**Background**

We make building sets for schools and supply them to a large educational retailer, which reopens the price every year. The next set needs a tracked robot kit driven by a BBC micro:bit. Children from about ten build it, program it, crash it and take it apart again, many times.

**Goals**

- Drives at 0.25 m/s or more on a level floor, and turns on the spot where friction reaches 0.6.
- Runs for 2 hours on a charge, from a rechargeable 3.7 V lithium supply.
- Obeys an infrared handset, notices obstacles ahead and shows coloured lights.
- If it tips over or drops onto a flat floor, the micro:bit is not what lands.
- Passes over things 10 mm high lying between its tracks.
- Goes together and comes apart by hand, with no joint above 50 N.
- The micro:bit can be programmed over its own USB socket without being taken out.

**Constraints**

- 20,000 kits a year, at a factory cost of 24 euros or less without the micro:bit.
- Fits a storage compartment 190 mm wide, 180 mm long and 135 mm high, and weighs 400 g at most.
- Fits our block system: 8 mm grid, beams 7.4 x 7.8 mm in section, pin holes of 4.9 mm with counterbores 6.2 mm wide and 0.8 mm deep, cross axles of 4.75 mm with arms of 1.85 mm.
- Takes the first-generation micro:bit: 51.6 x 42 x 1.6 mm, 40 contacts at 1.27 mm.
- The electronics also serve the set's lower builds, which follow a line on the floor.
- Children push pins into every hole they find, and hold tracks still with the motors on. Neither may harm the battery or overheat anything. IEC 62115 applies.

---

**Keeping the card off the floor**

The fall decides the layout. Flat tracks on two sprockets each would be about 48 mm high, and the micro:bit would stand above them and land first. A cage of extra blocks would protect it, but does nothing else for its cost. A third sprocket on each side, high up, makes the tracks themselves the cage.

The axles sit on the 8 mm grid. The lower axles are 112 mm apart, and the top one is 72 mm above them and 64 mm behind the front one. The card stands upright, its top edge 75.8 mm above the lower axles. From the line between the front and top axles, that edge lies 18.1 mm outward and the tread at least 22.8 mm, so a flat floor meets tread first. With the top axle one grid step lower, the edge would lie 23.1 mm out, level with the tread.

The track must close without a tensioner, which would cost more pieces. The three straight runs are 112, 96.3 and 86.5 mm, and one sprocket turn takes ten links of 12.3 mm. That makes 417.9 mm. Thirty-four links make 418.2 mm, so 0.3 mm of slack is left. Links moulded 0.01 mm short would use that up, so trial mouldings must set their pitch.

**Turning on the spot**

Skidding is the hardest steady load. I take the full 400 g, friction of 0.6 and the weight on the track ends, with the tracks 128 mm apart. Each track then pulls 0.6 x 3.92 N x 56 / 128 = 1.03 N, which is 0.0205 N m at the sprocket's 19.9 mm pitch radius. The compartment would allow a 128 mm wheelbase, but that asks 0.0234 N m. I expect about 0.022 N m continuously from the drive, so 112 mm stays.

A size 130 motor stalls at 2.2 mN m and 1 A on 3.7 V. Battery, fuses and bridge add about 0.9 ohm to its 3.7 ohm, which leaves 0.8 A and 1.77 mN m. Two stages of 9 to 33 teeth, at 90 % each, would give 0.019 N m at stall, too little to turn. Three stages make 49.3 : 1 and 1.77 x 49.3 x 0.73 = 64 mN m. Both tracks then pull 6.4 N, more than the floor's grip of about 2.4 N, so they slip before the motors stall. Unloaded, the sprocket turns at about 145 rpm, and 123 mm of track a turn gives 0.30 m/s.

A bought gear motor on each side would need its own mount and an adapter to the cross axle. For the price I put both motors back to back in one ABS case with four screws. The three gear axes lie in the case's seam, 10.5 mm apart. The second gear turns in line with the motor, so the train folds back on itself. The gears are moulded acetal, module 0.5. At stall the last mesh carries 64 / 8.25 = 7.8 N on a 3.6 mm face, about 14 MPa with a form factor of 0.3.

The output gear runs in two plain bearings in the case. A cross axle snaps into it, passes through a hole in the rear frame's rail, which carries the sprocket's overhang, and keeps the sprocket on with its head. Its notches hold with a slope of 25 degrees, like the ramp on the way in, as one of 45 degrees would ask about 60 N to pull the axle out. The idlers need no torque but friction. Their acetal axles turn dry in ABS block holes, with a stop on one side and a bush on the other.

**Blocks, pins and links**

At 20,000 kits a year everything plastic is injection moulded, and the tools are the cost to watch. One frame of 5 x 7 units serves five times: two make the floor and three stack into a pedestal. One 7-hole beam tool serves three times, and one 11-hole tool makes both masts and the front tie. Blocks are ABS. Pins, axles and links are acetal, because they must spring or slide.

The ties lie under the floor, with their undersides 11.9 mm above the ground. A second layer there would leave 3.9 mm.

Each mast is pinned to a bracket. The bracket's two floor pins stand in one fore-and-aft row, so sideways it would rock about them. A three-hole brace therefore ties its top to the pedestal.

A pin is 4.85 mm in a 4.9 mm hole. Its grip and lip are wider only in the direction in which its slot closes. I estimate 22 N in or out.

Links snap together, 2.0 mm stubs through 1.7 mm mouths. The sprocket's flanks lean 8 degrees from square to the pull. As tan 8 degrees is 0.14, less than the friction I expect, a link should not climb out.

**Power that children can't reach**

The battery is too tall for the space under the floor, so it fills the pedestal, whose opening is 40.2 x 24.2 mm. Pins can come through the pedestal's holes, so the 1,400 mAh pack is welded into a rigid case of flame-retardant ABS with 1.2 mm walls.

The driver board, 73 x 72 mm, snaps onto four pins over the pedestal. It carries the upright socket, headlights, an obstacle pair at the front edge and the handset's receiver at the rear. Line sensors for the lower builds hang underneath. A diode feeds the card, so its USB lead can't drive the motors or lamps.

Each motor has a resettable fuse that holds 0.35 A and trips from 0.7 A. At 3.1 V a stall draws only 0.67 A, and at part speed still less, which may not trip it. A thermal cut-out in the red lead therefore lies on each motor's can, under the lid's hump. It opens at 72 °C, give or take 5 °C, while ABS softens from about 90 °C. The motor leads are pressed into forks in the case, leave through the ends of its lid and rise to the board. The battery's plug is larger than the motors' plugs, so they can't be swapped.

**Building it**

The factory assembles the motor case, the battery case and the board. The child joins the floor frames, side beams, rear frame and ties, then lowers in the motor case. Pedestal, braces, brackets and masts follow, then the wheels, battery, board and plugs. The tracks are snapped into chains on the table, wound round the sprockets and closed over the front one. The card goes in last. The instructions show pieces on three or four pins being pressed on, and pulled off, at one end and then the other. To reach the battery, one unplugs the leads and snaps the board off.

**Check against the brief**

- Speed: to be tested, with the track's drag. It is 0.30 m/s unloaded at 3.7 V, but would be about 0.24 m/s at 3.0 V. A voltage detector on the board therefore switches the motors off before that, at 3.1 V (3.7 x 0.25 / 0.30) plus what the drag asks, which shortens the run. The detector is chosen once the drag is known.
- Turning: 0.0205 N m needed at 400 g, plus the track's drag, against about 0.022 N m; to be tested, as the margin is thin. If the drag passes 0.0015 N m, the wheelbase must shrink.
- Two hours: to be tested. The pack allows less than 0.7 A on average, as the motors are switched off before it is empty.
- Handset, obstacles, lights: provided; range to be tested. The receiver looks rearward, so a handset in front relies on reflections.
- Fall: met for the card only while the masts stay straight, as it lies more than 4 mm inside the tread line. Their bending in a drop must be worked out; if it uses up that margin, they need a higher brace. Whether the blocks stay together is to be tested.
- Clearance: met, 11.9 mm.
- Hand force: to be tested. The drive axles should need 45 N at most, in or out: up to 30 N for the socket's grip, as in a bush, and 2 x 10 N x 0.73 = 15 N to bend both prongs by 0.22 mm over slopes of 25 degrees, at a friction of 0.2. Whether the wheels still stay on in a fall is to be tested too. A pin should need about 22 N, so pieces on three or four pins, such as the masts, the rear frame and the board, pass 50 N unless they are worked on and off one pin at a time. Pressed on or pulled off at one end and then the other, a piece on four pins needs about half of 4 x 22 N, or 44 N, so the pins can stay as they are; as the 22 N is an estimate, this is to be tested. Bushes should stay under 30 N; to be tested. The links' hooks, the plugs and the card's socket have no estimate yet, and must be measured against the 50 N.
- Programming in place: met; the USB socket is on the card's top edge.
- Size: met, 166 x 159 x 119 mm.
- Mass: about 330 g by estimate, to be weighed.
- Block system and micro:bit: met, as the holes, axles and socket follow the given sizes.
- Lower builds: to be tested there. The line sensors are on the board. In this build they look at the floor frame and are of no use.
- Battery and stall safety, IEC 62115: to be tested, with stalls at full charge, at 3.1 V and at part speed. The cut-outs must open before the case overheats, and stay closed in normal driving. Pins must also be pushed hard against the battery case: if its wall, at most 0.3 mm from the battery, presses on the cells, it must be stiffened.
- Cost: not costed, so the 24 euros are not shown; parts, tools and factory assembly must be added up before release. Shared block tools, one motor case and the missing tensioner serve it.

Three weak spots remain. An outward pull on a top sprocket reaches the mast's three pins more than threefold. The idler sprockets stay on by a 0.02 mm grip, so those tools must hold 0.01 mm. And 0.05 mm of wear at every hinge adds 1.7 mm to a track that can't be tightened. All three stay open until trials show whether the masts need more pins, whether the grip outlasts many rebuilds, and whether a worn track needs a tensioner, which isn't in the model.

No kit should reach a child before the stall tests have shown that the cut-outs open in time.

design.py (build123d, millimetres) builds the pieces and their assembly, and ends with product, the parts list, where each made piece names the folder of its shop programs. Its other words: bodies: what moves as one, the first standing still; joins: how the copies of a body hold; joints: a tree, each at 0 in the pose drawn; loops: pins that close a linkage; couples: gears, screws, belts and cables; rolls: how it runs on the floor; cables: drawn only; order: each copy with the way it comes from, and how far; show: about six seconds of the product at work; along: threaded on before the wire is fixed; yearly: how many are made in a year; spec: the ratings, loads, sizes and flows of such a product; drives: what moves each axis. Part 1 of 2:

FILE: design.py
"""Block-built micro:bit robot on two triangular tracks. It faces -y; its left side is +x."""
from cmath import phase, rect
from collections import namedtuple
from functools import cache
from math import acos, asin, cos, degrees, dist, pi, radians, sin, tan

from build123d import *


# Blocks: sizes of the common 8 mm pin-and-beam system
U = 8
BEAM_W, BEAM_T = 7.4, 7.8
HOLE_D, CBORE_D, CBORE_H = 4.9, 6.2, 0.8
RING_D, POCKET_W, WEB_T = 7.0, 5.0, 1.6
FRAME_L, FRAME_W, FRAME_R, END_CORING = 7, 5, 2.5, 25.2
DRAFT = 0.55  # the blocks' faces lean by 0.04 mm
LEAN = tan(radians(DRAFT))
PIN_D, PIN_L, PIN_BORE, COLLAR_D = 4.85, 7.9, 2.85, 6.0
GRIP_D, GRIP_L, BELLY_D = 4.98, 2.6, 4.96  # a pin is wider than its hole only where a slot lets it give
LIP_D, LIP_H, LIP_RAMP, LIP_LEAD = 5.4, 0.8, 0.25, 0.45  # a pin goes in and comes out with about 22 N
SLOT_W, SLOT_L, WINDOW_L = 1.1, 6.5, 6.4
AXLE_D, AXLE_ARM, AXLE_L = 4.75, 1.85, 31.8
CROSS_D, CROSS_ARM, LEAD_IN = 4.8, 1.83, 0.4  # grips an axle's flanks by 0.02 mm, under 30 N, so the blocks' tools must hold 0.01 mm
STOP_H, PRONG_L, PRONG_GAP, CATCH_D, CATCH_L, CATCH_RAMP = 0.7, 4.6, 2, 4.15, 0.5, 0.7
BUSH_D, BUSH_WAIST, BUSH_FLANGE, BUSH_SLIT = 7.4, 6.65, 1.3, 1.2
BRACKET_BAR = 3

# Track link: under pull the hinge axes lie at y = 0 and y = LINK_P; the tread faces +z
LINKS, LINK_P, LINK_W, LINK_GAP = 34, 12.3, 37.5, 1.5
FOLD_OUT, FOLD_IN = 25, 90
PLATE_IN, PLATE_OUT, TREAD = 2, 3, 3.9
RIB_W, RIB_YS = 0.9, (1.75, 5.9, 9.6)
HEX_R, BUTTON_D, DOME_D = 4.4, 4.2, 2.4
KNUCKLE_D, KNUCKLE_L, KNUCKLE_WALL, HINGE_PLAY = 3.8, 10.4, 1.2, 0.25
STUB_D, HOOK_BORE, HOOK_D, HOOK_W, HOOK_MOUTH, HOOK_ROOM = 2.0, 2.2, 3.8, 2.5, 1.7, 2.4
HOOK_X, HOOK_Y = KNUCKLE_L / 2 + HINGE_PLAY, LINK_P - (HOOK_BORE - STUB_D) / 2
TUBE_D, TUBE_H = 6.6, 1.8
GUIDE_X, GUIDE_T, GUIDE_L, GUIDE_H, GUIDE_LEAD, FIN_T = 2.1, 1.3, 3.4, 5, 0.4, 1.1

# Sprocket: its teeth are flat, and rise past the hinges' line to just under the links' plates
TEETH, TOOTH_T, TOOTH_RISE, TOOTH_R, NOTCH_D, FLANK_ANGLE = 10, 3.6, 1.8, 0.6, 4.1, 8
DRUM_D, DRUM_W, DRUM_WALL = 31.5, 14.5, 1.4
STEP = 360 / TEETH
PITCH_R = LINK_P / 2 / sin(pi / TEETH)
TOOTH_TOP, TIP_D = PITCH_R * cos(pi / TEETH) + TOOTH_RISE, 42  # to a tooth's flat, and over the teeth's corners

# Chassis: y = 0 is the front of the floor
FRONT_Y, REAR_Y, MAST_Y = -12, 100, 52
MAST_HOLES, SIDE_HOLES, TOP_RISE = 11, 7, 72
BRACE_HOLES, BRACE_X, BRACE_RISE = 3, 32, 24
FLOOR_X, FLOOR_Y, PEDESTAL_Y = 24, 28, 36
RAIL_X, TRACK_X = 48, 64
BAR_Y, TIE_Y, RAIL_START = 60, 36, 40
LUG_X = 24
H = PITCH_R + TREAD  # height of the floor's middle and of the lower axles
CENTRE = {"front": complex(FRONT_Y, H), "top": complex(MAST_Y, H + TOP_RISE), "drive": complex(REAR_Y, H)}  # of each sprocket, as y + z j

# Gear train, three stages of 9 to 33 teeth, 49.3 : 1
MODULE, PINION_Z, WHEEL_Z, SHIFT, BACKLASH = 0.5, 9, 33, 0.4, 0.1
PINION_TIP, WHEEL_TIP = 5.7, 17.1
CENTRES = MODULE * (PINION_Z + WHEEL_Z) / 2
STAGE = WHEEL_Z / PINION_Z
WHEEL_T, PINION_L, OUTPUT_T = 2.2, 4.7, 3.6
FIRST_X, SECOND_X, OUTPUT_X = 29.7, 34.2, 36.9
GEAR_PIN_D, GEAR_PIN_L, GEAR_BORE, PINION_BORE = 1.5, 10, 1.56, 1.98
FIRST_PIN_X, SECOND_PIN_X = 28.2, 32.9
HUB_D, RIM_D, SPIGOT_D, SPIGOT_NECK, SOCKET_X = 7.2, 12.2, 2.2, 3.2, 37.8
RUN_PLAY, JOURNAL_PLAY = 0.25, 0.08  # with all radial play taken up, the contact ratio falls from 1.30 to 1.17

# Motor, size 130, ordered with a short shaft
CAN_D, CAN_FLATS, CAN_L, MOTOR_X = 20.1, 15.1, 25, 27.2
BOSS_D, BOSS_L, TAIL_D, TAIL_L, SHAFT_D, SHAFT_L = 6.15, 1.6, 10, 2, 2, 4.8
TAB_X, TAB_Y, TAB_H, ARMATURE_D = 4.5, 2, 2, 12.6
CUTOUT_L, CUTOUT_BODY, CUTOUT_W, CUTOUT_H = 9, 5.6, 3.8, 1.2  # the length includes a tag at each end
CUTOUT_X = TAB_X + 0.2 + CUTOUT_L / 2  # one tag meets the motor's tab
MOTOR_Y = REAR_Y - CENTRES

# Motor case: its origin lies on the motors' axis, in the seam
CASE_X, CASE_Y, CASE_H, WALL, END_WALL, CASE_DRAFT = 43.7, 21, 10.5, 1.5, 2.3, 1
HUMP_X, HUMP_FRONT, HUMP_REAR, HUMP_H = 51.8, -12.5, 4.5, 14.5
DUCT_Y, DUCT_W, DUCT_H, EXIT_W, SEAT_PLAY = -6.5, 3.9, 11.5, 6.8, 0.15
FORK_W, FORK_FLOOR, FORK_TOP = 1.1, 8.9, 11.4
CRADLE_X, TAIL_RIB, NOSE_RIB, MID_RIB, THRUST_RIB = 11, (0.9, 2.1), (27.3, 29.4), (32.3, 33.9), (36.9, 39.1)
POST_X, POST_Y, POST_D, WELL_D, SEAT_H = 20, 15.5, 5, 4.8, 3
PEG_D, PEG_H, PILOT_D, PILOT_H, SCREW_HOLE = 4, 1.2, 1.75, 8, 2.4
SCREW_D, SCREW_L, HEAD_D, HEAD_H = 2.2, 9.5, 4.2, 1.8

# Driver board and what stands on it
BOARD_W, BOARD_T, BOARD_R, BOARD_HOLE = 73, 1.6, 4, HOLE_D
BOARD_L = 72
BOARD_Z = H + 3.5 * U + CBORE_H
BOARD_TOP = BOARD_Z + BOARD_T
BOARD_PINS = [(x, PEDESTAL_Y + y) for x in (3 * U, -3 * U) for y in (-2 * U, 2 * U)]
LEAD_W, LEAD_HOLE, LEAD_OUT = 0.5, 0.8, 0.6
LAMP_X, LAMP_Y, LAMP_D, LAMP_L, LAMP_LEADS = 31, 19.5, 10, 13.5, (-2.1, -0.7, 0.7, 2.1)
EYE_X, EYE_Y, EYE_D, EYE_L, EYE_LEADS = 4, 11, 5, 8.6, (-1.27, 1.27)
LINE_X, LINE_Y, LINE_DROP, LINE_LEADS = 13, 6.5, 3, [(x, y) for y in (-2.75, 2.75) for x in (-1.27, 1.27)]
PIXEL_XS, PIXEL_Y = (-16, 0, 16), 19
REMOTE_AT, REMOTE_RISE = (13, 68.5), 3.5
REMOTE_LEADS = (2.54, 0, -2.54)  # OUT, GND and VS, from left to right for one who faces the lens
SOCKET_Y, SOCKET_L, SOCKET_W, SOCKET_H, SOCKET_FLOOR = 32, 56.5, 8.6, 10.2, 3.4
MOTOR_PORTS, BATTERY_PORT, PORT_WALL = [(30, 67.5), (-30, 67.5)], (21.5, 67.5), 0.5
Port = namedtuple("Port", "length width height pitch pin hole mated")
JST_PH, JST_XH = Port(5.9, 4.5, 6, 2, 0.5, 0.8, 8), Port(7.4, 5.75, 7, 2.5, 0.64, 1, 9.8)
WIRE_D = 1.2  # thin-walled 24 AWG

# Battery, welded into a rigid case that fills the pedestal
CELL_L, CELL_W, CELL_H = 36.8, 20.8, 21.1
PACK_L, PACK_W, PACK_H, PACK_WALL, PACK_R, PACK_FLOOR = 39.8, 23.8, 24.5, 1.2, 2, 2
PACK_Z, OUTLET_X, OUTLET_Y, OUTLET_W = H + BEAM_T / 2, 15, 9, 1.4
DIRECTOR_H, DIRECTOR_W = 0.3, 0.6  # the ridge of 90 degrees that the ultrasonic weld melts

# BBC micro:bit, with its 1.27 mm edge connector
BIT_W, BIT_H, BIT_T, BIT_R = 51.6, 42, 1.6, 3
RING_XS, RING_Y, RING_OUT, RING_IN = (-21.6, -11.4, 0, 11.4, 21.6), 7.5, 5.4, 4.2
MATRIX_Y, MATRIX_PITCH, BUTTON_X, BUTTON_Y, BUTTON_H = 20.5, 4, 20, 21, 3.2
RIVET_D, RIVET_PITCH, TOOLING_D, TOOLING_X = 0.9, 4.4, 1, 24.3

SIDES = {"left": 1, "right": -1}
UP = (Align.CENTER, Align.CENTER, Align.MIN)
DOWN = (Align.CENTER, Align.CENTER, Align.MAX)
BOTH_FACES = [Pos(0, 0, BEAM_T / 2), Rot(180, 0, 0) * Pos(0, 0, BEAM_T / 2)]


# ---------------------------------------------------------------- shared features
def turned(points):
    """A solid of revolution about Z from (radius, z) corners."""
    with BuildPart() as p:
        with BuildSketch(Plane.XZ):
            Polygon(*points, align=None)
        revolve(axis=Axis.Z)
    return p.part


@cache
def pin_hole():
    """The system's pin hole along Z, counterbored at both ends and narrowest in its middle."""
    step = BEAM_T / 2 - CBORE_H
    half = [(HOLE_D / 2 + step * LEAN, step), (CBORE_D / 2, step), (CBORE_D / 2 + 2 * LEAN, U / 2), (0, U / 2)]
    return turned([(r, -z) for r, z in reversed(half)] + [(HOLE_D / 2, 0)] + half)


@cache
def lying_hole():
    """A pin hole along Y through a frame's side, whose outer face is +Y."""
    step = BEAM_T / 2 - CBORE_H
    with BuildPart() as p:
        with Locations(Rot(-90, 0, 0)):
            Cylinder(HOLE_D / 2, BEAM_T - CBORE_H)
            with Locations((0, 0, step)):
                Cylinder(CBORE_D / 2, 1, align=UP)
        with BuildSketch(Plane.XZ.rotated((0.6, 0, 0)).offset(step)):  # inner counterbore open downward
            Circle(CBORE_D / 2)
            Polygon((-CBORE_D / 2, 0), (-CBORE_D / 2 - 0.1, -U / 2), (CBORE_D / 2 + 0.1, -U / 2), (CBORE_D / 2, 0), align=None)
        extrude(amount=1)
    return p.part


@cache
def coring(depth):
    """The waisted pocket between two holes, sunk into a face at z = 0."""
    with BuildPart() as p:
        with BuildSketch():
            Rectangle(4.6, POCKET_W)
            with GridLocations(U, 0, 2, 1):
                Circle(RING_D / 2, mode=Mode.SUBTRACT)
        extrude(amount=-depth, taper=DRAFT)
        with BuildSketch():
            Rectangle(5, POCKET_W + 0.1)
        extrude(amount=-CBORE_H, taper=2)
    return p.part


def cross_outline(d, arm):
    with BuildSketch() as s:
        Rectangle(d + 1, arm)
        Rectangle(arm, d + 1)
        Circle(d / 2, mode=Mode.INTERSECT)
    return s.sketch


def cross_hole(*levels):
    """The system's cross hole along Z through (z, play) levels: it grips where the play is 0, and has a lead-in elsewhere."""
    with BuildPart() as p:
        for plane in (Plane.XZ, Plane.YZ):
            with BuildSketch(plane):
                Polygon(*[(CROSS_ARM / 2 + play, z) for z, play in levels], *[(-CROSS_ARM / 2 - play, z) for z, play in reversed(levels)], align=None)
            extrude(amount=U / 2, both=True)
        add(turned([(0, levels[0][0]), *[(CROSS_D / 2 + play, z) for z, play in levels], (0, levels[-1][0])]), mode=Mode.INTERSECT)
    return p.part


def through_cross():
    end = BEAM_T / 2
    half = [(end - LEAD_IN, end * LEAN), (end, LEAD_IN * 0.7)]
    return cross_hole(*[(-z, play) for z, play in reversed(half)], (0, 0), *half)


def ovals(*rows):
    """A solid along Z through (z, size along X, size along Y) ovals."""
    with BuildPart() as p:
        for z, short, long in rows:
            with BuildSketch(Plane.XY.offset(z)):
                Ellipse(long / 2, short / 2, rotation=90)
        loft(ruled=True)
    return p.part


def pin_end(tip):
    """One end of a friction pin, along +Z from the middle of its collar. Grip and lip are oval: they stand out only the way that the slot closes."""
    lip = tip - LIP_H
    grip = max(lip - GRIP_L, CBORE_H + 1)
    with BuildPart() as p:
        Cylinder(COLLAR_D / 2, CBORE_H, align=UP)
        Cylinder(PIN_D / 2, grip - 0.7, align=UP)
        add(ovals((grip - 0.7, PIN_D, PIN_D), (grip, PIN_D, GRIP_D), (lip, PIN_D, GRIP_D),
                  (lip + LIP_RAMP, PIN_D, LIP_D), (tip - LIP_LEAD, PIN_D, LIP_D), (tip, PIN_D - 0.2, PIN_D - 0.1)))
        Cone(PIN_BORE / 2, PIN_BORE / 2 + tip * LEAN, tip, align=UP, mode=Mode.SUBTRACT)
    return p.part


def slot_corners(tip):
    """Half width and height of a pin's slot at its round root and just past the tip, toward which it widens."""
    return (SLOT_W / 2, tip - SLOT_L + SLOT_W / 2), (SLOT_W / 2 + SLOT_L * LEAN, tip + 0.1)


def pin_slot(tip):
    """The slot that lets a pin's lip close."""
    flank = slot_corners(tip)
    with BuildPart() as p:
        with BuildSketch(Plane.YZ):
            Polygon(*flank, *[(-y, z) for y, z in reversed(flank)], align=None)
            with Locations((0, flank[0][1])):
                Circle(SLOT_W / 2)
        extrude(amount=U / 2, both=True)
    return p.part


def gear_outline(teeth, shift, tip_d, backlash):
    """Involute teeth of 20 degrees, one of them on +X."""
    pressure, pitch_r = radians(20), MODULE * teeth / 2
    base_r, root_r = pitch_r * cos(pressure), pitch_r + MODULE * (shift - 1.25)
    involute = lambda a: tan(a) - a
    thick = MODULE * (pi / 2 + 2 * shift * tan(pressure)) - backlash
    half = lambda r: thick / 2 / pitch_r + involute(pressure) - involute(acos(min(base_r / r, 1)))
    radii = (root_r, max((root_r + tip_d / 2) / 2, pitch_r - 0.2), tip_d / 2)
    corners = []
    for k in range(teeth):
        middle = 2 * pi * k / teeth
        corners += [[(r * cos(middle + way * half(r)), r * sin(middle + way * half(r))) for r in radii[::-way]] for way in (-1, 1)]
    with BuildSketch() as s:
        with BuildLine():
            for flank, following in zip(corners, corners[1:] + corners[:1]):
                ThreePointArc(*flank)
                Line(flank[-1], following[0])
        make_face()
    return s.sketch


pinion_outline = cache(lambda: gear_outline(PINION_Z, SHIFT, PINION_TIP, 0))
wheel_outline = cache(lambda: gear_outline(WHEEL_Z, -SHIFT, WHEEL_TIP, BACKLASH))


# ---------------------------------------------------------------- blocks
def beam(holes):
    with BuildPart() as p:
        with BuildSketch():
            SlotCenterToCenter((holes - 1) * U, BEAM_W)
        extrude(amount=BEAM_T / 2, both=True, taper=DRAFT)
        with GridLocations(U, 0, holes, 1):
            add(pin_hole(), mode=Mode.SUBTRACT)
        with GridLocations(U, 0, holes - 1, 1), Locations(*BOTH_FACES):
            add(coring((BEAM_T - WEB_T) / 2), mode=Mode.SUBTRACT)
    return p.part


def make_beam_3():
    """Brace between the pedestal and the top of a mast bracket"""
    return beam(BRACE_HOLES)


def make_beam_7():
    return beam(SIDE_HOLES)


def make_beam_11():
    return beam(MAST_HOLES)


def make_beam_13():
    return beam(2 * RAIL_X // U + 1)


FRAME_X, FRAME_Y = (FRAME_L - 1) * U / 2, (FRAME_W - 1) * U / 2
FRAME_LONG_HOLES, FRAME_END_HOLES = (-2 * U, 0, 2 * U), (-U, 0, U)
FRAME_SIDE_PLACES = [Rot(0, 0, turn) * Pos(x, FRAME_Y) for turn in (0, 180) for x in FRAME_LONG_HOLES]
FRAME_END_PLACES = [Rot(0, 0, turn) * Pos(x, FRAME_X) for turn in (90, 270) for x in FRAME_END_HOLES]


def make_frame():
    """Open frame of 5 x 7 units: holes stand upright and lie flat in turn along its long sides."""
    with BuildPart() as pockets:
        with GridLocations(U, 0, len(FRAME_END_HOLES) + 1, 1):
            add(coring(BEAM_T / 3))
        Box(END_CORING, U, U, mode=Mode.INTERSECT)
    with BuildPart() as p:
        with BuildSketch():
            RectangleRounded(2 * FRAME_X + BEAM_T, 2 * FRAME_Y + BEAM_T, FRAME_R)
            RectangleRounded(2 * FRAME_X - BEAM_T, 2 * FRAME_Y - BEAM_T, 0.5, mode=Mode.SUBTRACT)
        extrude(amount=BEAM_T / 2, both=True, taper=DRAFT)
        with GridLocations(2 * U, 2 * FRAME_Y, 4, 2):
            add(pin_hole(), mode=Mode.SUBTRACT)
        with Locations(*FRAME_SIDE_PLACES, *FRAME_END_PLACES):
            add(lying_hole(), mode=Mode.SUBTRACT)
        with Locations(*[Plane((s * (FRAME_X + BEAM_T / 2), 0, 0), x_dir=(0, 1, 0), z_dir=(s, 0, 0)) for s in (1, -1)]):
            add(pockets.part, mode=Mode.SUBTRACT)
    return p.part


RAIL_HOLES = range(MAST_Y - BAR_Y, REAR_Y - BAR_Y + 1, 2 * U)
BAR_HOLES = (-4 * U, -2 * U, 0, 2 * U, 4 * U)
RAIL_PLACES = [Pos(s * RAIL_X, y) * Rot(0, 0, -90 * s) for s in (1, -1) for y in RAIL_HOLES]
BAR_PLACES = [Pos(x, 0) * Rot(0, 0, 180) for x in BAR_HOLES]


def make_rear_frame():
    """H-shaped frame that cradles the motor case."""
    start, end = RAIL_START - BAR_Y + 0.1, REAR_Y - BAR_Y + U / 2 + 0.5
    with BuildPart() as p:
        with BuildSketch():
            Rectangle(2 * RAIL_X, BEAM_T)
            with Locations((RAIL_X, (start + end) / 2), (-RAIL_X, (start + end) / 2)):
                RectangleRounded(BEAM_T, end - start, 1)
        extrude(amount=BEAM_T / 2, both=True, taper=DRAFT)
        with Locations(*[(s * RAIL_X, y - U) for y in RAIL_HOLES for s in (1, -1)]):
            add(pin_hole(), mode=Mode.SUBTRACT)
        with GridLocations(2 * U, 0, len(BAR_HOLES) + 1, 1):
            add(pin_hole(), mode=Mode.SUBTRACT)
        with Locations(*RAIL_PLACES, *BAR_PLACES):
            add(lying_hole(), mode=Mode.SUBTRACT)
    return p.part


def make_bracket():
    """Right-angle connector of 3 x 3 units: two pins stand in the floor, the three holes of its rear side carry the mast."""
    holes = [*GridLocations(2 * U, 2 * U, 2, 2), Pos(U, 0)]
    with BuildPart() as p:
        with BuildSketch():
            Rectangle(2 * U + BRACKET_BAR, 2 * U + BRACKET_BAR)
            Rectangle(2 * U - BRACKET_BAR, 2 * U - BRACKET_BAR, mode=Mode.SUBTRACT)
            with Locations(*holes):
                Circle(BEAM_W / 2)
        extrude(amount=BEAM_T / 2, both=True, taper=DRAFT)
        with Locations(*[Plane((x, -1.5 * U, 0), x_dir=(0, 0, 1), z_dir=(0, -1, 0)) for x in (U, -U)]):
            add(pin_end(PIN_L))
            add(pin_slot(PIN_L), mode=Mode.SUBTRACT)
            Cylinder(COLLAR_D / 2, 1.5, align=DOWN)
        with Locations(*holes):
            add(pin_hole(), mode=Mode.SUBTRACT)
    return p.part


def friction_pin(tip, twist=0):
    """Its lower end is one unit long, and turned by twist against the upper one."""
    with BuildPart() as p:
        add(pin_end(tip))
        add(pin_end(PIN_L), rotation=(180, 0, twist))
        add(pin_slot(tip), mode=Mode.SUBTRACT)
        add(pin_slot(PIN_L), rotation=(180, 0, twist), mode=Mode.SUBTRACT)
    return p.part


def make_pin():
    return friction_pin(PIN_L)


def make_long_pin():
    """A window lets its middle unit spring, so that the oval belly there slides through a block with about 12 N"""
    with BuildPart() as p:
        with Locations((0, 0, U / 2)):
            add(ovals((-1.5, PIN_D - 0.1, PIN_D - 0.1), (-0.5, PIN_D - 0.02, BELLY_D), (0.5, PIN_D - 0.02, BELLY_D), (1.5, PIN_D - 0.1, PIN_D - 0.1)))
            Cylinder(PIN_BORE / 2 + 0.5, U, mode=Mode.SUBTRACT)
        add(friction_pin(PIN_L + U))
        with BuildSketch(Plane.YZ):
            with Locations((0, CBORE_H + 0.2 + WINDOW_L / 2)):
                SlotOverall(WINDOW_L, SLOT_W, rotation=90)
        extrude(amount=U / 2, both=True, mode=Mode.SUBTRACT)
    return p.part


def make_board_pin():
    """Its short end snaps through the driver board. The slots cross, so that both have their full length"""
    return friction_pin(CBORE_H + BOARD_T + LIP_H, twist=90)


def cross_shaft(length):
    r = AXLE_D / 2 + 0.1
    with BuildPart() as p:
        extrude(cross_outline(AXLE_D, AXLE_ARM), length)
        add(turned([(0, 0), (r - 0.6, 0), (r, 0.6), (r, length - 0.6), (r - 0.6, length), (0, length)]), mode=Mode.INTERSECT)
    return p.part


DRIVE_AXLE_L = TRACK_X + U / 2 + STOP_H - SOCKET_X


def make_axle():
    """Drive axle: its head keeps the sprocket on. The notches in its two prongs snap over the output gear's catches. They hold with the entry ramp's slope, so that it goes in and comes out with 45 N at most"""
    floor, outer, start = CATCH_D / 2 - 0.05, AXLE_D / 2 + 0.1, OUTPUT_X + OUTPUT_T / 2 - SOCKET_X
    with BuildPart() as p:
        add(cross_shaft(DRIVE_AXLE_L))
        add(turned([(outer, start + 0.1 - (outer - floor) * 2 * CATCH_RAMP / (CROSS_D - CATCH_D)), (floor, start + 0.1), (floor, start + CATCH_L), (outer, start + CATCH_L + CATCH_RAMP + 0.3)]), mode=Mode.SUBTRACT)
        with BuildSketch(Plane.YZ):
            RectangleRounded(PRONG_GAP, 2 * PRONG_L, 0.5)
        extrude(amount=U / 2, both=True, mode=Mode.SUBTRACT)
        with Locations((0, 0, DRIVE_AXLE_L)):
            Cylinder(COLLAR_D / 2, STOP_H, align=DOWN)
    return p.part


def make_stop_axle():
    with BuildPart() as p:
        add(cross_shaft(AXLE_L))
        Cylinder(COLLAR_D / 2, STOP_H, align=UP)
    return p.part


def make_bush():
    """Two slits through its waist let it spring on the axle."""
    end, inner = BEAM_T / 2, BEAM_T / 2 - BUSH_FLANGE
    half = [(BUSH_WAIST / 2, inner - 0.3), (BUSH_D / 2, inner), (BUSH_D / 2, end), (0, end)]
    with BuildPart() as p:
        add(turned([(r, -z) for r, z in reversed(half)] + half))
        add(through_cross(), mode=Mode.SUBTRACT)
        with BuildSketch(Plane.YZ):
            SlotOverall(2 * inner - 0.8, BUSH_SLIT, rotation=90)
        extrude(amount=U / 2, both=True, mode=Mode.SUBTRACT)
    return p.part


# ---------------------------------------------------------------- track
def tooth_outline():
    """A knuckle bottoms in its notch on the pitch circle. The flanks lean less than friction, so that it can't climb them."""
    r, opening = NOTCH_D / 2, radians(STEP / 2 + FLANK_ANGLE)
    foot = (-r * sin(opening), r * cos(opening))
    mouth = (r, foot[1] + (r - foot[0]) * tan(opening))
    with BuildSketch() as s:
        RegularPolygon(TOOTH_TOP, TEETH, major_radius=False, rotation=90)
        with PolarLocations(PITCH_R + r - KNUCKLE_D / 2, TEETH, start_angle=90):
            Circle(r, mode=Mode.SUBTRACT)
            Polygon(foot, mouth, (2 * r, 0), (mouth[0], -mouth[1]), (foot[0], -foot[1]), align=None, mode=Mode.SUBTRACT)
        fillet(s.vertices().filter_by(lambda v: dist((v.X, v.Y), (0, 0)) > TOOTH_TOP), TOOTH_R)
    return s.sketch


def make_sprocket():
    with BuildPart() as p:
        with BuildSketch():
            add(tooth_outline())
            Circle(DRUM_D / 2 - 0.5, mode=Mode.SUBTRACT)
        extrude(amount=TOOTH_T / 2, both=True)
        lean = tan(radians(1))
        rim, hub = DRUM_W / 2, BEAM_T / 2
        half = [(DRUM_D / 2 - rim * lean, rim), (DRUM_D / 2 - DRUM_WALL + rim * lean, rim), (DRUM_D / 2 - DRUM_WALL, WEB_T / 2),
                (BEAM_W / 2, WEB_T / 2), (BEAM_W / 2 - hub * lean, hub), (0, hub)]
        add(turned([(r, -z) for r, z in reversed(half)] + [(DRUM_D / 2, 0)] + half))
        with BuildSketch():
            with PolarLocations(U, 4):
                Circle(BEAM_W / 2 + 0.4)
        extrude(amount=BEAM_T / 2 - CBORE_H - 0.1, both=True, taper=1)
        with PolarLocations(U, 4):
            add(pin_hole(), mode=Mode.SUBTRACT)
        add(through_cross(), mode=Mode.SUBTRACT)
    return p.part


def make_link():
    """Tread plate with a knuckle and two stubs at one end and two snap hooks at the other."""
    middle, across = RIB_YS[1], Rot(0, 90, 0)
    with BuildPart() as p:
        with BuildSketch(Plane.XY.offset(PLATE_IN)):
            with Locations((0, LINK_P / 2)):
                Rectangle(LINK_W, LINK_P - LINK_GAP)
        extrude(amount=PLATE_OUT - PLATE_IN)
        with BuildSketch(Plane.XY.offset(PLATE_OUT)):
            with Locations(*[(0, y) for y in RIB_YS]):
                Rectangle(LINK_W - 0.8, RIB_W)
            with Locations(*[(s * (HOOK_X + RIB_W / 2), RIB_YS[2]) for s in (1, -1)]):
                Rectangle(RIB_W, LINK_P - LINK_GAP / 2 - RIB_YS[2], align=(Align.CENTER, Align.MIN))
            with Locations((U, middle), (-U, middle)):
                RegularPolygon(HEX_R + 0.1, 6)
                Circle(CBORE_D / 2, mode=Mode.SUBTRACT)
            with Locations((0, middle)):
                Circle(BUTTON_D / 2)
                Circle(DOME_D / 2 + 0.1, mode=Mode.SUBTRACT)
        extrude(amount=TREAD - PLATE_OUT)
        with Locations((0, middle, PLATE_OUT)):
            Cone(DOME_D / 2 + 0.1, DOME_D / 4, 0.6, align=UP)
        # Room for the neighbours' knuckle, and for their hooks to pass the plate as they snap on
        with Locations((0, LINK_P, 0)):
            Box(2 * HOOK_X, KNUCKLE_D + 2 * HINGE_PLAY, U, mode=Mode.SUBTRACT)
        with GridLocations(2 * HOOK_X + HOOK_W, 0, 2, 1):
            Box(HOOK_W + 2 * HINGE_PLAY, 2 * HOOK_ROOM, U, mode=Mode.SUBTRACT)
        # Knuckle with its stubs
        with Locations(across):
            Cylinder(KNUCKLE_D / 2, KNUCKLE_L)
            Cylinder(STUB_D / 2, 2 * (HOOK_X + HOOK_W) - 0.2)
        Box(KNUCKLE_L, KNUCKLE_D / 2, PLATE_IN, align=(Align.CENTER, Align.MIN, Align.MIN))
        with Locations((0, 0, KNUCKLE_D / 2 - KNUCKLE_WALL)):
            Box(KNUCKLE_L - 2 * KNUCKLE_WALL, KNUCKLE_D - 2 * KNUCKLE_WALL, KNUCKLE_D, align=DOWN, mode=Mode.SUBTRACT)
        # Hooks, open toward the sprockets
        with BuildSketch(Plane.YZ.offset(HOOK_X), Plane.YZ.offset(-HOOK_X - HOOK_W)):
            with Locations((HOOK_Y, 0)):
                Circle(HOOK_D / 2)
                Rectangle(HOOK_D / 2, PLATE_OUT, align=(Align.MAX, Align.MIN))
                Circle(HOOK_BORE / 2, mode=Mode.SUBTRACT)
                Polygon((-HOOK_MOUTH / 2, 0), (-HOOK_MOUTH / 2, -1.1), (-1.35, -2.1), (1.35, -2.1), (HOOK_MOUTH / 2, -1.1), (HOOK_MOUTH / 2, 0), align=None, mode=Mode.SUBTRACT)
        extrude(amount=HOOK_W)
        # Guides straddle the teeth; their fins reach down to the sprocket's drum and keep the link from rocking
        with BuildSketch(Plane.XY.offset(PLATE_IN)):
            with Locations((GUIDE_X, middle)):
                Rectangle(GUIDE_T, GUIDE_L, align=(Align.MIN, Align.CENTER))
                Rectangle(U - HOLE_D / 2 - 0.2 - GUIDE_X, FIN_T, align=(Align.MIN, Align.CENTER))
            mirror(about=Plane.YZ)
        extrude(amount=GUIDE_H, dir=(0, 0, -1), taper=DRAFT)
        tips = p.edges().group_by(Axis.Z)[0].filter_by(Axis.Y)
        chamfer(tips.filter_by(lambda e: abs(e.center().X) < GUIDE_X + 0.2), GUIDE_LEAD)
        with Locations((0, middle, PLATE_IN)), GridLocations(2 * U, 0, 2, 1):
            Cylinder(TUBE_D / 2, TUBE_H, align=DOWN)
            Cylinder(HOLE_D / 2 - 0.05, U, mode=Mode.SUBTRACT)
    return p.part


def track_path(sag_r):
    """Length and curvature of each stretch of the hinges' path, rearward from under the front sprocket. The upper runs sag to that radius."""
    stretches, heading = [(REAR_Y - FRONT_Y, 0)], 0
    for run in (CENTRE["top"] - CENTRE["drive"], CENTRE["front"] - CENTRE["top"]):
        dip = asin(abs(run) / 2 / (sag_r + PITCH_R))
        stretches += [((phase(run) + dip - heading) % (2 * pi) * PITCH_R, 1 / PITCH_R), (2 * dip * sag_r, -1 / sag_r)]
        heading = phase(run) - dip
    return [*stretches, (-heading * PITCH_R, 1 / PITCH_R), stretches[0]]


def point_on(stretches, along):
    point, heading = complex(FRONT_Y, TREAD), 0
    for length, curvature in stretches:
        step = min(along, length)
        turn = step * curvature
        point += rect(2 * sin(turn / 2) / curvature if curvature else step, heading + turn / 2)
        heading, along = heading + turn, along - step
    return point


@cache
def hinge_points(travel=0):
    """The hinge centres when the first has run that far along the floor; the sag takes up the slack, 0.3 mm under pull."""
    low, high = 100, 3000
    for _ in range(24):
        sag_r = (low + high) / 2
        stretches, along = track_path(sag_r), travel
        points = [point_on(stretches, along)]
        for _ in range(LINKS):
            for _ in range(6):
                along += LINK_P - abs(point_on(stretches, along) - points[-1])
            points.append(point_on(stretches, along))
        low, high = (low, sag_r) if points[-1].real > points[0].real else (sag_r, high)
    return points


def link_places(side):
    points = hinge_points()
    return [Plane((side * TRACK_X, a.real, a.imag), x_dir=(-1, 0, 0), z_dir=(0, (b - a).imag, -(b - a).real)).location for a, b in zip(points, points[1:])]


def notch_angle(centre):
    """How far a sprocket is turned, so that its notches meet the knuckles."""
    seated = [point - centre for point in hinge_points()[1:-1] if abs(point - centre) < PITCH_R + 0.001]
    return (degrees(phase(seated[len(seated) // 2])) + 90 + STEP / 2) % STEP - STEP / 2


def link_folds(pitches=0):
    """The angle at each hinge when the track has run that far; after one pitch every link stands where its neighbour stood."""
    whole, rest = divmod(pitches, 1)
    points = hinge_points(rest * LINK_P)
    ways = [b - a for a, b in zip(points, points[1:])]
    folds = [degrees(phase(way / ways[k - 1])) for k, way in enumerate(ways)]
    return folds[int(whole):] + folds[:int(whole)]


# ---------------------------------------------------------------- motor module
def make_pinion():
    """The shaft's knurl carries the torque, so the bore is only 1 % tight."""
    with BuildPart() as p:
        extrude(pinion_outline(), WHEEL_T + 0.2)
        Cylinder(PINION_BORE / 2, U, mode=Mode.SUBTRACT)
    return p.part


def make_compound_gear():
    with BuildPart() as p:
        extrude(wheel_outline(), WHEEL_T)
        extrude(pinion_outline(), WHEEL_T + PINION_L)
        Cylinder(GEAR_BORE / 2, 2 * U, mode=Mode.SUBTRACT)
    return p.part


def make_output_gear():
    """Last wheel, with a spigot for the inner bearing and a hub whose cross socket grips the axle over its whole depth."""
    with BuildPart() as p:
        extrude(wheel_outline(), OUTPUT_T)
        with Locations((0, 0, OUTPUT_T)):
            Cylinder(HUB_D / 2 + 1, CASE_X - END_WALL - RUN_PLAY - OUTPUT_X - OUTPUT_T, align=UP)
        Cylinder(HUB_D / 2, CASE_X - OUTPUT_X, align=UP)
        add(turned([(HUB_D / 2, 0), (HUB_D / 2 + 0.1, OUTPUT_T / 2), (RIM_D / 2 - 0.1, OUTPUT_T / 2), (RIM_D / 2, 0)]), mode=Mode.SUBTRACT)
        shoulder = MID_RIB[1] + RUN_PLAY - OUTPUT_X
        add(turned([(0, 0), (0, MID_RIB[0] - OUTPUT_X), (SPIGOT_D / 2, MID_RIB[0] - OUTPUT_X), (SPIGOT_D / 2, shoulder), (SPIGOT_NECK / 2, shoulder), (SPIGOT_NECK / 2, 0)]))
        floor, mouth = SOCKET_X - OUTPUT_X, CASE_X - OUTPUT_X
        catch = OUTPUT_T / 2 + CATCH_L
        narrowing = turned([(CATCH_D / 2, 0), (CATCH_D / 2, catch), (HUB_D / 2, catch + CATCH_RAMP * (HUB_D - CATCH_D) / (CROSS_D - CATCH_D)), (HUB_D / 2, 0)])
        add(cross_hole((floor, 0), (mouth - LEAD_IN, 0), (mouth, LEAD_IN * 0.7)) - narrowing, mode=Mode.SUBTRACT)
        # The socket narrows toward its floor; a window from the inner side leaves a catch in each of its arms, so that the axle's prongs snap in however it is turned
        with PolarLocations((SPIGOT_NECK + HUB_D) / 4 + 0.2, 4):
            Box((HUB_D - SPIGOT_NECK) / 2 + 0.2, PRONG_GAP, OUTPUT_T / 2, align=UP, mode=Mode.SUBTRACT)
    return p.part


def can_outline(play=0):
    with BuildSketch() as s:
        Circle((CAN_D + play) / 2)
        Rectangle(CAN_D + 1, CAN_FLATS + play, mode=Mode.INTERSECT)
    return s.sketch


def make_motor():
    """Can with both bearing bosses and its solder tabs; the shaft leaves the face z = 0."""
    with BuildPart() as p:
        extrude(can_outline(), -CAN_L)
        Cylinder(BOSS_D / 2, BOSS_L, align=UP)
        with Locations((0, 0, -CAN_L)):
            Cylinder(TAIL_D / 2, TAIL_L, align=DOWN)
        with Locations((0, CAN_FLATS / 2, TAB_X - MOTOR_X)), GridLocations(2 * TAB_Y, 0, 2, 1):
            Box(1.4, 2 * TAB_H, 0.4)
        with Locations((0, 0, BOSS_L)):
            Cylinder(SHAFT_D / 2 + 0.03, CAN_L + BOSS_L + 0.5, align=DOWN, mode=Mode.SUBTRACT)
        with Locations((0, 0, -1)):
            Cylinder(ARMATURE_D / 2 + 0.4, CAN_L - 3, align=DOWN, mode=Mode.SUBTRACT)
    return p.part


def make_motor_shaft():
    """Shaft with its wound three-pole armature and commutator."""
    with BuildPart() as p:
        with BuildSketch(Plane.XY.offset(-3.5)):
            Circle(ARMATURE_D / 2)
            with PolarLocations(ARMATURE_D / 2, 3):
                Rectangle(7, 1.5, mode=Mode.SUBTRACT)
        extrude(amount=-12)
        with Locations((0, 0, -1.2)):
            Cylinder(1.8, CAN_L - 3.4, align=DOWN)
        with Locations((0, 0, SHAFT_L)):
            Cylinder(SHAFT_D / 2, SHAFT_L + CAN_L + 0.3, align=DOWN)
    return p.part


def make_cutout():
    """Thermal cut-out that lies on a motor's can, between the motor's tab and its red lead."""
    with BuildPart() as p:
        Box(CUTOUT_BODY, CUTOUT_W, CUTOUT_H, align=UP)
        with Locations((0, 0, CUTOUT_H / 2)):
            Box(CUTOUT_L, 2, 0.2)
    return p.part


def make_gear_pin():
    with BuildPart() as p:
        Cylinder(GEAR_PIN_D / 2, GEAR_PIN_L, align=UP)
        chamfer(p.edges().filter_by(GeomType.CIRCLE), 0.15)
    return p.part


def make_screw():
    with BuildPart() as p:
        add(turned([(0, -SCREW_L), (0.2, -SCREW_L), (SCREW_D / 2, 1.8 - SCREW_L), (SCREW_D / 2, 0), (HEAD_D / 2, 0), (HEAD_D / 2, 1), (1.4, HEAD_H), (0, HEAD_H)]))
        with Locations(Pos(0, 0, HEAD_H), Pos(0, 0, HEAD_H) * Rot(0, 0, 90)):
            Box(2.2, 0.5, 1, align=DOWN, mode=Mode.SUBTRACT)
    return p.part


POSTS = [(x, y) for x in (POST_X, -POST_X) for y in (POST_Y, -POST_Y)]


def drafted(x0, x1, y0, y1, z0, z1, angle=CASE_DRAFT, radius=0):
    """A block with that outline at z0, which narrows toward z1."""
    with BuildPart() as p:
        with BuildSketch(Plane.XY.offset(z0)):
            with Locations(((x0 + x1) / 2, (y0 + y1) / 2)):
                RectangleRounded(abs(x1 - x0), y1 - y0, radius) if radius else Rectangle(abs(x1 - x0), y1 - y0)
        extrude(amount=z1 - z0, taper=angle)
    return p.part


def case_room(lid):
    """The hollow of one half of the case, less its ribs and screw posts."""
    inner_x, inner_y, top = CASE_X - END_WALL, CASE_Y - WALL, HUMP_H - WALL if lid else CASE_H - WALL
    grow = top * tan(radians(DRAFT))
    cradle_from = HUMP_REAR - WALL if lid else -CASE_Y  # the lid's stays clear of the leads
    ribs = []
    for s in SIDES.values():
        ribs += [(s * TAIL_RIB[0], s * TAIL_RIB[1], -CAN_D / 2, CAN_D / 2), (s * (CRADLE_X - 0.6), s * (CRADLE_X + 0.6), cradle_from, CASE_Y), (s * NOSE_RIB[0], s * NOSE_RIB[1], -CASE_Y, CASE_Y),
                 (s * MID_RIB[0], s * MID_RIB[1], DUCT_Y + DUCT_W / 2 + 0.5, CASE_Y), (s * THRUST_RIB[0], s * THRUST_RIB[1], -CASE_Y, DUCT_Y - DUCT_W / 2 - 0.5)]
    with BuildPart() as p:
        add(drafted(-inner_x, inner_x, -inner_y, inner_y, 0, CASE_H - WALL, radius=1))
        if lid:
            add(drafted(-inner_x, inner_x, HUMP_FRONT + WALL - 0.1, HUMP_REAR - WALL + 0.1, 0, top))
        for x0, x1, y0, y1 in ribs:
            add(drafted(min(x0, x1) - grow, max(x0, x1) + grow, y0, y1, top, 0, DRAFT), mode=Mode.SUBTRACT)
        for x, y in POSTS:
            with Locations((x, y, 0)):
                r = POST_D / 2 if lid else WELL_D / 2 + 1.1
                Cone(r, r + 0.15, CASE_H, align=UP, mode=Mode.SUBTRACT)
            tie = 0.7 if lid else WELL_D / 2
            add(drafted(x - tie, x + tie, *sorted((y, y * CASE_Y / POST_Y)), CASE_H, 0, DRAFT), mode=Mode.SUBTRACT)
    return p.part


def case_seats():
    """What both halves close round: motors, gear pins and the output gears' journals."""
    with BuildPart() as p:
        for s in SIDES.values():
            along = lambda x, y: Plane((s * x, y, 0), x_dir=(0, 1, 0), z_dir=(s, 0, 0))
            extrude(along(MOTOR_X, 0) * can_outline(SEAT_PLAY), -CAN_L)
            with Locations(along(MOTOR_X, 0)):
                Cylinder(BOSS_D / 2, NOSE_RIB[1] - MOTOR_X + 0.2, align=UP)
            with Locations(along(MOTOR_X - CAN_L, 0)):
                Cylinder((TAIL_D + SEAT_PLAY) / 2, TAIL_L, align=DOWN)
            with Locations(along(FIRST_PIN_X - SEAT_PLAY, -CENTRES), along(SECOND_PIN_X - SEAT_PLAY, 0)):
                Cylinder(GEAR_PIN_D / 2 - 0.01, GEAR_PIN_L + 2 * SEAT_PLAY, align=UP)
            with Locations(along(MID_RIB[0] - 0.2, CENTRES)):
                Cylinder((SPIGOT_D + JOURNAL_PLAY) / 2, 2, align=UP)
            with Locations(along(CASE_X - END_WALL - 0.2, CENTRES)):
                Cylinder((HUB_D + JOURNAL_PLAY) / 2, END_WALL + 1, align=UP)
    return p.part


def make_case_base():
    """Lower half of the motor case, drawn with its rim on z = 0 and its floor above."""
    with BuildPart() as p:
        add(drafted(-CASE_X, CASE_X, -CASE_Y, CASE_Y, 0, CASE_H, radius=2.5))
        fillet(p.faces().sort_by(Axis.Z)[-1].edges(), 2)
        add(case_room(lid=False), mode=Mode.SUBTRACT)
        add(case_seats(), mode=Mode.SUBTRACT)
        with Locations(*POSTS):
            add(turned([(0, 0), (PEG_D / 2 + 0.1, 0), (PEG_D / 2 + 0.1, PEG_H + 0.1), (SCREW_HOLE / 2, PEG_H + 0.1), (SCREW_HOLE / 2, SEAT_H),
                        (WELL_D / 2, SEAT_H), (WELL_D / 2 + 0.15, CASE_H), (0, CASE_H)]), mode=Mode.SUBTRACT)
        # Forks rise into the lid's duct. The leads are pressed into them, one above the other, clear of the gears, before the lid goes on
        reach = DUCT_W / 2 - RUN_PLAY
        for s in SIDES.values():
            for x0, x1 in (NOSE_RIB, (CASE_X - END_WALL, CASE_X)):
                add(drafted(s * (x0 + SEAT_PLAY), s * (x1 - SEAT_PLAY), DUCT_Y - reach, DUCT_Y + reach, 0, -FORK_TOP))
        flank = [(FORK_W / 2, -FORK_FLOOR), (FORK_W / 2, LEAD_IN - FORK_TOP), (FORK_W / 2 + LEAD_IN, -FORK_TOP)]
        with BuildSketch(Plane.YZ):
            with Locations((DUCT_Y, 0)):
                Polygon(*flank, *[(-y, z) for y, z in reversed(flank)], align=None)
        extrude(amount=CASE_X, both=True, mode=Mode.SUBTRACT)
    return p.part


LUGS = [(s * LUG_X, BAR_Y - MOTOR_Y) for s in SIDES.values()]


def lead_exit(side):
    return drafted(side * (HUMP_X - 3), side * (HUMP_X + 1), DUCT_Y - EXIT_W / 2, DUCT_Y + EXIT_W / 2, BEAM_T / 2, DUCT_H, 3)


def make_case_lid():
    """Upper half: its hump rests on the rails and ducts the leads to both ends; two lugs take pins."""
    rail_top, lug_z = BEAM_T / 2, U - BEAM_T / 2
    with BuildPart() as p:
        add(drafted(-CASE_X, CASE_X, -CASE_Y, CASE_Y, 0, CASE_H, radius=2.5))
        fillet(p.faces().sort_by(Axis.Z)[-1].edges(), 2)
        add(drafted(-HUMP_X, HUMP_X, HUMP_FRONT, HUMP_REAR, rail_top, HUMP_H, radius=1))
        fillet(p.faces().sort_by(Axis.Z)[-1].edges(), 0.6)
        for x, y in LUGS:
            with Locations((x, y, lug_z)):
                Cone(BEAM_W / 2 + 0.1, BEAM_W / 2, BEAM_T, align=UP)
            add(drafted(x - 1.5, x + 1.5, y + 3, -CASE_Y + 1, lug_z, CASE_H - 2))
            with Locations((x, y, U)):
                add(pin_hole(), mode=Mode.SUBTRACT)
        add(case_room(lid=True), mode=Mode.SUBTRACT)
        add(case_seats(), mode=Mode.SUBTRACT)
        for s in SIDES.values():
            add(drafted(s * (CASE_X - 0.2), s * (HUMP_X - WALL), HUMP_FRONT + WALL, HUMP_REAR - WALL, 0, HUMP_H - WALL), mode=Mode.SUBTRACT)
            add(lead_exit(s), mode=Mode.SUBTRACT)
        add(drafted(-CASE_X - 1, CASE_X + 1, DUCT_Y - DUCT_W / 2, DUCT_Y + DUCT_W / 2, 0, DUCT_H), mode=Mode.SUBTRACT)
        with Locations(*POSTS):
            Cylinder(PEG_D / 2, PEG_H, align=DOWN)
            with Locations((0, 0, -PEG_H)):
                Cone(PILOT_D / 2 + 0.05, PILOT_D / 2 - 0.04, PILOT_H + PEG_H, align=UP, mode=Mode.SUBTRACT)
    return p.part


# ---------------------------------------------------------------- electrics
def lead_holes():
    """Plated holes of the parts that are drawn as pieces."""
    return [*[(s * LAMP_X + x, LAMP_Y) for s in (1, -1) for x in LAMP_LEADS], *[(s * EYE_X + x, EYE_Y) for s in (1, -1) for x in EYE_LEADS],
            *[(s * LINE_X + x, LINE_Y + y) for s in (1, -1) for x, y in LINE_LEADS], *[(REMOTE_AT[0] + x, REMOTE_AT[1]) for x in REMOTE_LEADS],
            *[(x + s * JST_PH.pitch / 2, y) for x, y in MOTOR_PORTS for s in (1, -1)]]


def make_driver_board():
    with BuildPart() as p:
        with BuildSketch():
            RectangleRounded(BOARD_W, BOARD_L, BOARD_R, align=(Align.CENTER, Align.MIN))
            with Locations(*BOARD_PINS):
                Circle(BOARD_HOLE / 2, mode=Mode.SUBTRACT)
            with Locations(*lead_holes()):
                Circle(LEAD_HOLE / 2, mode=Mode.SUBTRACT)
            with Locations(BATTERY_PORT), GridLocations(JST_XH.pitch, 0, 2, 1):
                Circle(JST_XH.hole / 2, mode=Mode.SUBTRACT)
        extrude(amount=BOARD_T)
    return p.part


def lying_lamp(d, length, nose, leads):
    """A leaded lamp that lies on the board and looks along -Y; the origin is where its leads enter the board."""
    high, back, foot = d / 2 + 0.5, -2, -BOARD_T - LEAD_OUT
    with BuildPart() as p:
        with Locations(Pos(0, back, high) * Rot(90, 0, 0)):
            Cylinder(d / 2, length, align=UP)
        fillet(p.faces().sort_by(Axis.Y)[0].edges(), nose)
        with Locations(Pos(0, back, high) * Rot(90, 0, 0)):
            Cylinder(high, d / 6, align=UP)
        w = LEAD_W / 2
        with BuildSketch(*[Plane.YZ.offset(x) for x in leads]):
            Polygon((-w, foot), (w, foot), (w, high + w), (back, high + w), (back, high - w), (-w, high - w), align=None)
        extrude(amount=w, both=True)
    return p.part


def make_headlight():
    return lying_lamp(LAMP_D, LAMP_L, 2.5, LAMP_LEADS)


def make_eye():
    return lying_lamp(EYE_D, EYE_L, 2.3, EYE_LEADS)


def make_line_sensor():
    """Reflective sensor that hangs under the board on its four leads. It serves the kit's low builds: here it looks down on the floor frame."""
    with BuildPart() as p:
        with BuildSketch(Plane.XY.offset(-LINE_DROP)):
            RectangleRounded(5.8, 10.2, 1.2)
        extrude(amount=-5.2)
        with Locations((0, 0, -LINE_DROP - 5.2)), GridLocations(0, 4.4, 1, 2):
            Cone(0.9, 1.7, 1.8, align=DOWN)
        with Locations((0, 0, -LINE_DROP)), Locations(*LINE_LEADS):
            Cylinder(LEAD_HOLE / 2 - 0.03, LINE_DROP + BOARD_T + LEAD_OUT, align=UP)
    return p.part


def make_pixel():
    with BuildPart() as p:
        Box(5, 5, 1.6, align=UP)
        with Locations((0, 0, 1.6)):
            Cylinder(2, 0.2, align=DOWN, mode=Mode.SUBTRACT)
    return p.part


def make_remote_receiver():
    """It stands at the board's rear edge, and its lens looks out over the motor case."""
    with BuildPart() as p:
        with Locations((0, 0, REMOTE_RISE)):
            Box(5, 2.8, 6.95, align=UP)
        with Locations(Pos(0, 1.4, REMOTE_RISE + 4.3) * Rot(-90, 0, 0)):
            Cone(2, 1, 2, align=UP)
        with Locations(*[(x, 0, REMOTE_RISE + 0.5) for x in REMOTE_LEADS]):
            Cylinder(LEAD_HOLE / 2 - 0.03, REMOTE_RISE + 0.5 + BOARD_T + LEAD_OUT, align=DOWN)
    return p.part


def make_edge_socket():
    """Upright 40-way socket for the micro:bit edge connector: 1.27 mm pitch, 1.6 mm card."""
    with BuildPart() as p:
        Box(SOCKET_L, SOCKET_W, SOCKET_H, align=UP)
        with Locations((0, 0, SOCKET_FLOOR)):
            Box(BIT_W + 0.3, BIT_T - 0.04, SOCKET_H, align=UP, mode=Mode.SUBTRACT)
        chamfer(p.faces().sort_by(Axis.Z)[-1].inner_wires()[0].edges(), 0.6)
    return p.part


def lead_socket(size):
    """Upright two-pin socket with a keyway in its rear wall."""
    with BuildPart() as p:
        Box(size.length, size.width, size.height, align=UP)
        with Locations((0, 0, 1)):
            Box(size.length - 2 * PORT_WALL, size.width - 2 * PORT_WALL, size.height, align=UP, mode=Mode.SUBTRACT)
        with Locations((0, size.width / 2, 2)):
            Box(1.2, 2, size.height, align=UP, mode=Mode.SUBTRACT)
        with GridLocations(size.pitch, 0, 2, 1):
            Box(size.pin, size.pin, BOARD_T + LEAD_OUT, align=DOWN)
    return p.part


def lead_plug(size):
    with BuildPart() as p:
        with Locations((0, 0, 1)):
            Box(size.length - 2 * PORT_WALL + 0.04, size.width - 2 * PORT_WALL + 0.04, size.mated - 1, align=UP)
        with Locations((0, size.width / 2 - PORT_WALL, 2.5)):
            Box(1, 2 * PORT_WALL, size.mated - 2.5, align=UP)
        with Locations((0, 0, size.mated)):
            Box(size.length, size.width, 1, align=DOWN)
    return p.part


def make_motor_socket():
    return lead_socket(JST_PH)


def make_motor_plug():
    return lead_plug(JST_PH)

def make_battery_socket():
    return lead_socket(JST_XH)


def make_battery_plug():
    return lead_plug(JST_XH)


def make_battery():
    with BuildPart() as p:
        Box(CELL_L, CELL_W, CELL_H, align=UP)
        fillet(p.edges().filter_by(Axis.X), 2)
    return p.part


def make_battery_case():
    """Cup that shields the cells from whatever is pushed through the pedestal's holes."""
    x, y, high = PACK_L / 2, PACK_W / 2, PACK_H - PACK_WALL
    with BuildPart() as p:
        add(drafted(-x, x, -y, y, 0, high, DRAFT, PACK_R))
        fillet(p.faces().sort_by(Axis.Z)[-1].edges(), PACK_WALL)
        add(drafted(PACK_WALL - x, x - PACK_WALL, PACK_WALL - y, y - PACK_WALL, 0, high - PACK_WALL, DRAFT, PACK_R - PACK_WALL), mode=Mode.SUBTRACT)
    return p.part


def battery_lid(director):
    """Its step locates the cup, and the lead fills its notch. The energy director runs under the middle of the cup's wall."""
    x, y, step = PACK_L / 2, PACK_W / 2, PACK_WALL + 0.05
    with BuildPart() as p:
        add(drafted(-x, x, -y, y, PACK_WALL, 0, radius=PACK_R))
        add(drafted(step - x, x - step, step - y, y - step, PACK_WALL, PACK_FLOOR, 5, PACK_R - step))
        if director:
            with BuildSketch(Plane.XY.offset(PACK_WALL), mode=Mode.PRIVATE) as seam:
                RectangleRounded(PACK_L - PACK_WALL, PACK_W - PACK_WALL, PACK_R - PACK_WALL / 2)
            with BuildSketch(Plane.XZ):
                with Locations((x - PACK_WALL / 2, PACK_WALL)):
                    Polygon((-DIRECTOR_W / 2, 0), (DIRECTOR_W / 2, 0), (0, DIRECTOR_H), align=None)
            sweep(path=seam.sketch.wire())
        with BuildSketch():
            with Locations((OUTLET_X, y)):
                SlotCenterToCenter(2 * (y - OUTLET_Y), OUTLET_W, rotation=90)
        extrude(amount=PACK_FLOOR, mode=Mode.SUBTRACT)
    return p.part


def make_battery_lid():
    """Drawn as welded, with the energy director melted away"""
    return battery_lid(director=False)


def make_microbit():
    """The card with its chips; its front is z = 0 and its lower edge y = 0."""
    with BuildPart() as p:
        with BuildSketch():
            RectangleRounded(BIT_W, BIT_H, BIT_R, align=(Align.CENTER, Align.MIN))
            with Locations(*[(x, RING_Y) for x in RING_XS]):
                Circle(RING_OUT / 2, mode=Mode.SUBTRACT)
            with Locations((TOOLING_X, BUTTON_Y), (-TOOLING_X, BUTTON_Y)):
                Circle(TOOLING_D / 2, mode=Mode.SUBTRACT)
        extrude(amount=-BIT_T)
        for x, y, size in ((14, 28, 6), (-14, 25, 5), (17, 15, 2), (12, 15, 2)):  # processor, USB chip, compass, accelerometer
            with Locations((x, y, -BIT_T)):
                Box(size, size, 0.9, align=DOWN)
    return p.part


def make_ring():
    with BuildPart() as p:
        Cylinder(RING_OUT / 2, BIT_T, align=DOWN)
        Cylinder(RING_IN / 2, BIT_T, align=DOWN, mode=Mode.SUBTRACT)
    return p.part


def make_matrix_led():
    with BuildPart() as p:
        Box(1, 2, 0.7, align=UP)
    return p.part


def make_button():
    with BuildPart() as p:
        Box(6, 6, BUTTON_H, align=UP)
        with GridLocations(4.4, 0, 2, 1):
            Box(0.9, 8.4, 0.6, align=UP)
        with Locations((0, 0, BUTTON_H)), GridLocations(RIVET_PITCH, RIVET_PITCH, 2, 2):
            Cylinder(RIVET_D / 2, 0.3, align=UP)
    return p.part


def make_button_cap():
    with BuildPart() as p:
        Cylinder(1.75, 1, align=UP)
    return p.part


def make_usb_socket():
    with BuildPart() as p:
        with BuildSketch(Plane.XZ):
            RectangleRounded(7.5, 2.6, 0.6, align=(Align.CENTER, Align.MIN))
        extrude(amount=5.5)
        with Locations((0, 0, 1.3)):
            Box(6.9, 8, 1.85, mode=Mode.SUBTRACT)
    return p.part


def make_cell_socket():
    with BuildPart() as p:
        Box(7.9, 6, 4.8, align=UP)
        with Locations((0, 1, 2.4)):
            Box(5, 6, 3.5, mode=Mode.SUBTRACT)
    return p.part


# ---------------------------------------------------------------- places
def across(side, x, y, z, angle=0):
    """A piece's Z points outward on that side and its X to the rear; then it is turned about the robot's x."""
    return Pos(side * x, y, z) * Rot(angle, 0, 0) * Plane((0, 0, 0), x_dir=(0, 1, 0), z_dir=(side, 0, 0)).location


def pointing(at, way):
    return Plane(at, x_dir=(0, 0, 1) if way[2] == 0 else (1, 0, 0), z_dir=way).location


RISE, BACK = (0, 0, 1), (0, 1, 0)
SIDE_NO = {1: 1, -1: 2}  # the left copy comes first
floor_of = lambda x: f"Floor frame-{1 if x > 0 else 2}"

# Friction pins: the middle of the collar, the way it points, and what it passes through, in that order
PINS = [
    *[((s * (RAIL_X - U / 2), FLOOR_Y + y, H), (s, 0, 0), floor_of(s), f"Side beam-{n}") for s, n in SIDE_NO.items() for y in FRAME_LONG_HOLES[:2]],
    *[((x, BAR_Y - U / 2, H), BACK, floor_of(x), "Rear frame-1") for x in BAR_HOLES if x],
    *[((s * U, TIE_Y, H - U / 2), (0, 0, -1), floor_of(s), "Front tie-1") for s in SIDE_NO],
    *[((s * (RAIL_X - U / 2), MAST_Y, H + z), (s, 0, 0), f"Mast bracket-{n}", f"Mast-{n}") for s, n in SIDE_NO.items() for z in (U, 2 * U)],
    *[((s * (BRACE_X - U / 2), MAST_Y - y, H + BRACE_RISE), (s, 0, 0), "Pedestal frame-3", f"Mast brace-{n}") for s, n in SIDE_NO.items() for y in (U, 2 * U)],
]
LONG_PINS = [
    *[((-U / 2, FLOOR_Y + y, H), (1, 0, 0), "Floor frame-2", "Centre beam-1", "Floor frame-1") for y in FRAME_LONG_HOLES[::2]],
    *[((s * U, PEDESTAL_Y - s * FRAME_Y, H + U / 2), RISE, floor_of(s), "Pedestal frame-1", "Pedestal frame-2") for s in SIDE_NO],
    *[((s * U, PEDESTAL_Y + s * FRAME_Y, H + 1.5 * U), RISE, "Pedestal frame-1", "Pedestal frame-2", "Pedestal frame-3") for s in SIDE_NO],
    *[((s * LUG_X, BAR_Y, H - U / 2), RISE, "Rear tie-1", "Rear frame-1", "Case lid-1") for s in SIDE_NO],
    *[((s * RAIL_X, BAR_Y, H - U / 2), RISE, "Rear tie-1", "Rear frame-1", None) for s in SIDE_NO],
    *[((s * (RAIL_X - U / 2), MAST_Y, H + BRACE_RISE), (-s, 0, 0), f"Mast-{n}", f"Mast bracket-{n}", f"Mast brace-{n}") for s, n in SIDE_NO.items()],
]
AXLES = {name: (centre.real, centre.imag, notch_angle(centre)) for name, centre in CENTRE.items()}
REAR_ANGLE = AXLES["drive"][2]
CASE = Pos(0, MOTOR_Y, H)
BIT_FRONT = Plane((0, SOCKET_Y - BIT_T / 2, BOARD_TOP + SOCKET_FLOOR), x_dir=(1, 0, 0), z_dir=(0, -1, 0)).location
BIT_BACK = BIT_FRONT * Pos(0, 0, -BIT_T) * Rot(0, 180, 0)
BUTTONS = [BIT_FRONT * Pos(-BUTTON_X, BUTTON_Y), BIT_FRONT * Pos(BUTTON_X, BUTTON_Y), BIT_BACK * Pos(9.5, BIT_H - 4.5)]

if __name__ == "__main__":
    frame, beam_7, beam_11, pin, long_pin, link = make_frame(), make_beam_7(), make_beam_11(), make_pin(), make_long_pin(), make_link()
    sprocket, bush, stop_axle, drive_axle, bracket = make_sprocket(), make_bush(), make_stop_axle(), make_axle(), make_bracket()
    motor, shaft, pinion, gear, output = make_motor(), make_motor_shaft(), make_pinion(), make_compound_gear(), make_output_gear()
    gear_pin, screw, headlight, eye, line_sensor, pixel = make_gear_pin(), make_screw(), make_headlight(), make_eye(), make_line_sensor(), make_pixel()
    port, plug, ring, led, button, cap = make_motor_socket(), make_motor_plug(), make_ring(), make_matrix_led(), make_button(), make_button_cap()
    board_pin, beam_3, cutout, both = make_board_pin(), make_beam_3(), make_cutout(), SIDES.values()
    assembly = Compound(children=[
        *[Location((s * FLOOR_X, FLOOR_Y, H), (0, 0, 90)) * frame for s in both],  # Floor frame
        across(1, 0, FLOOR_Y, H) * beam_7,  # Centre beam-1
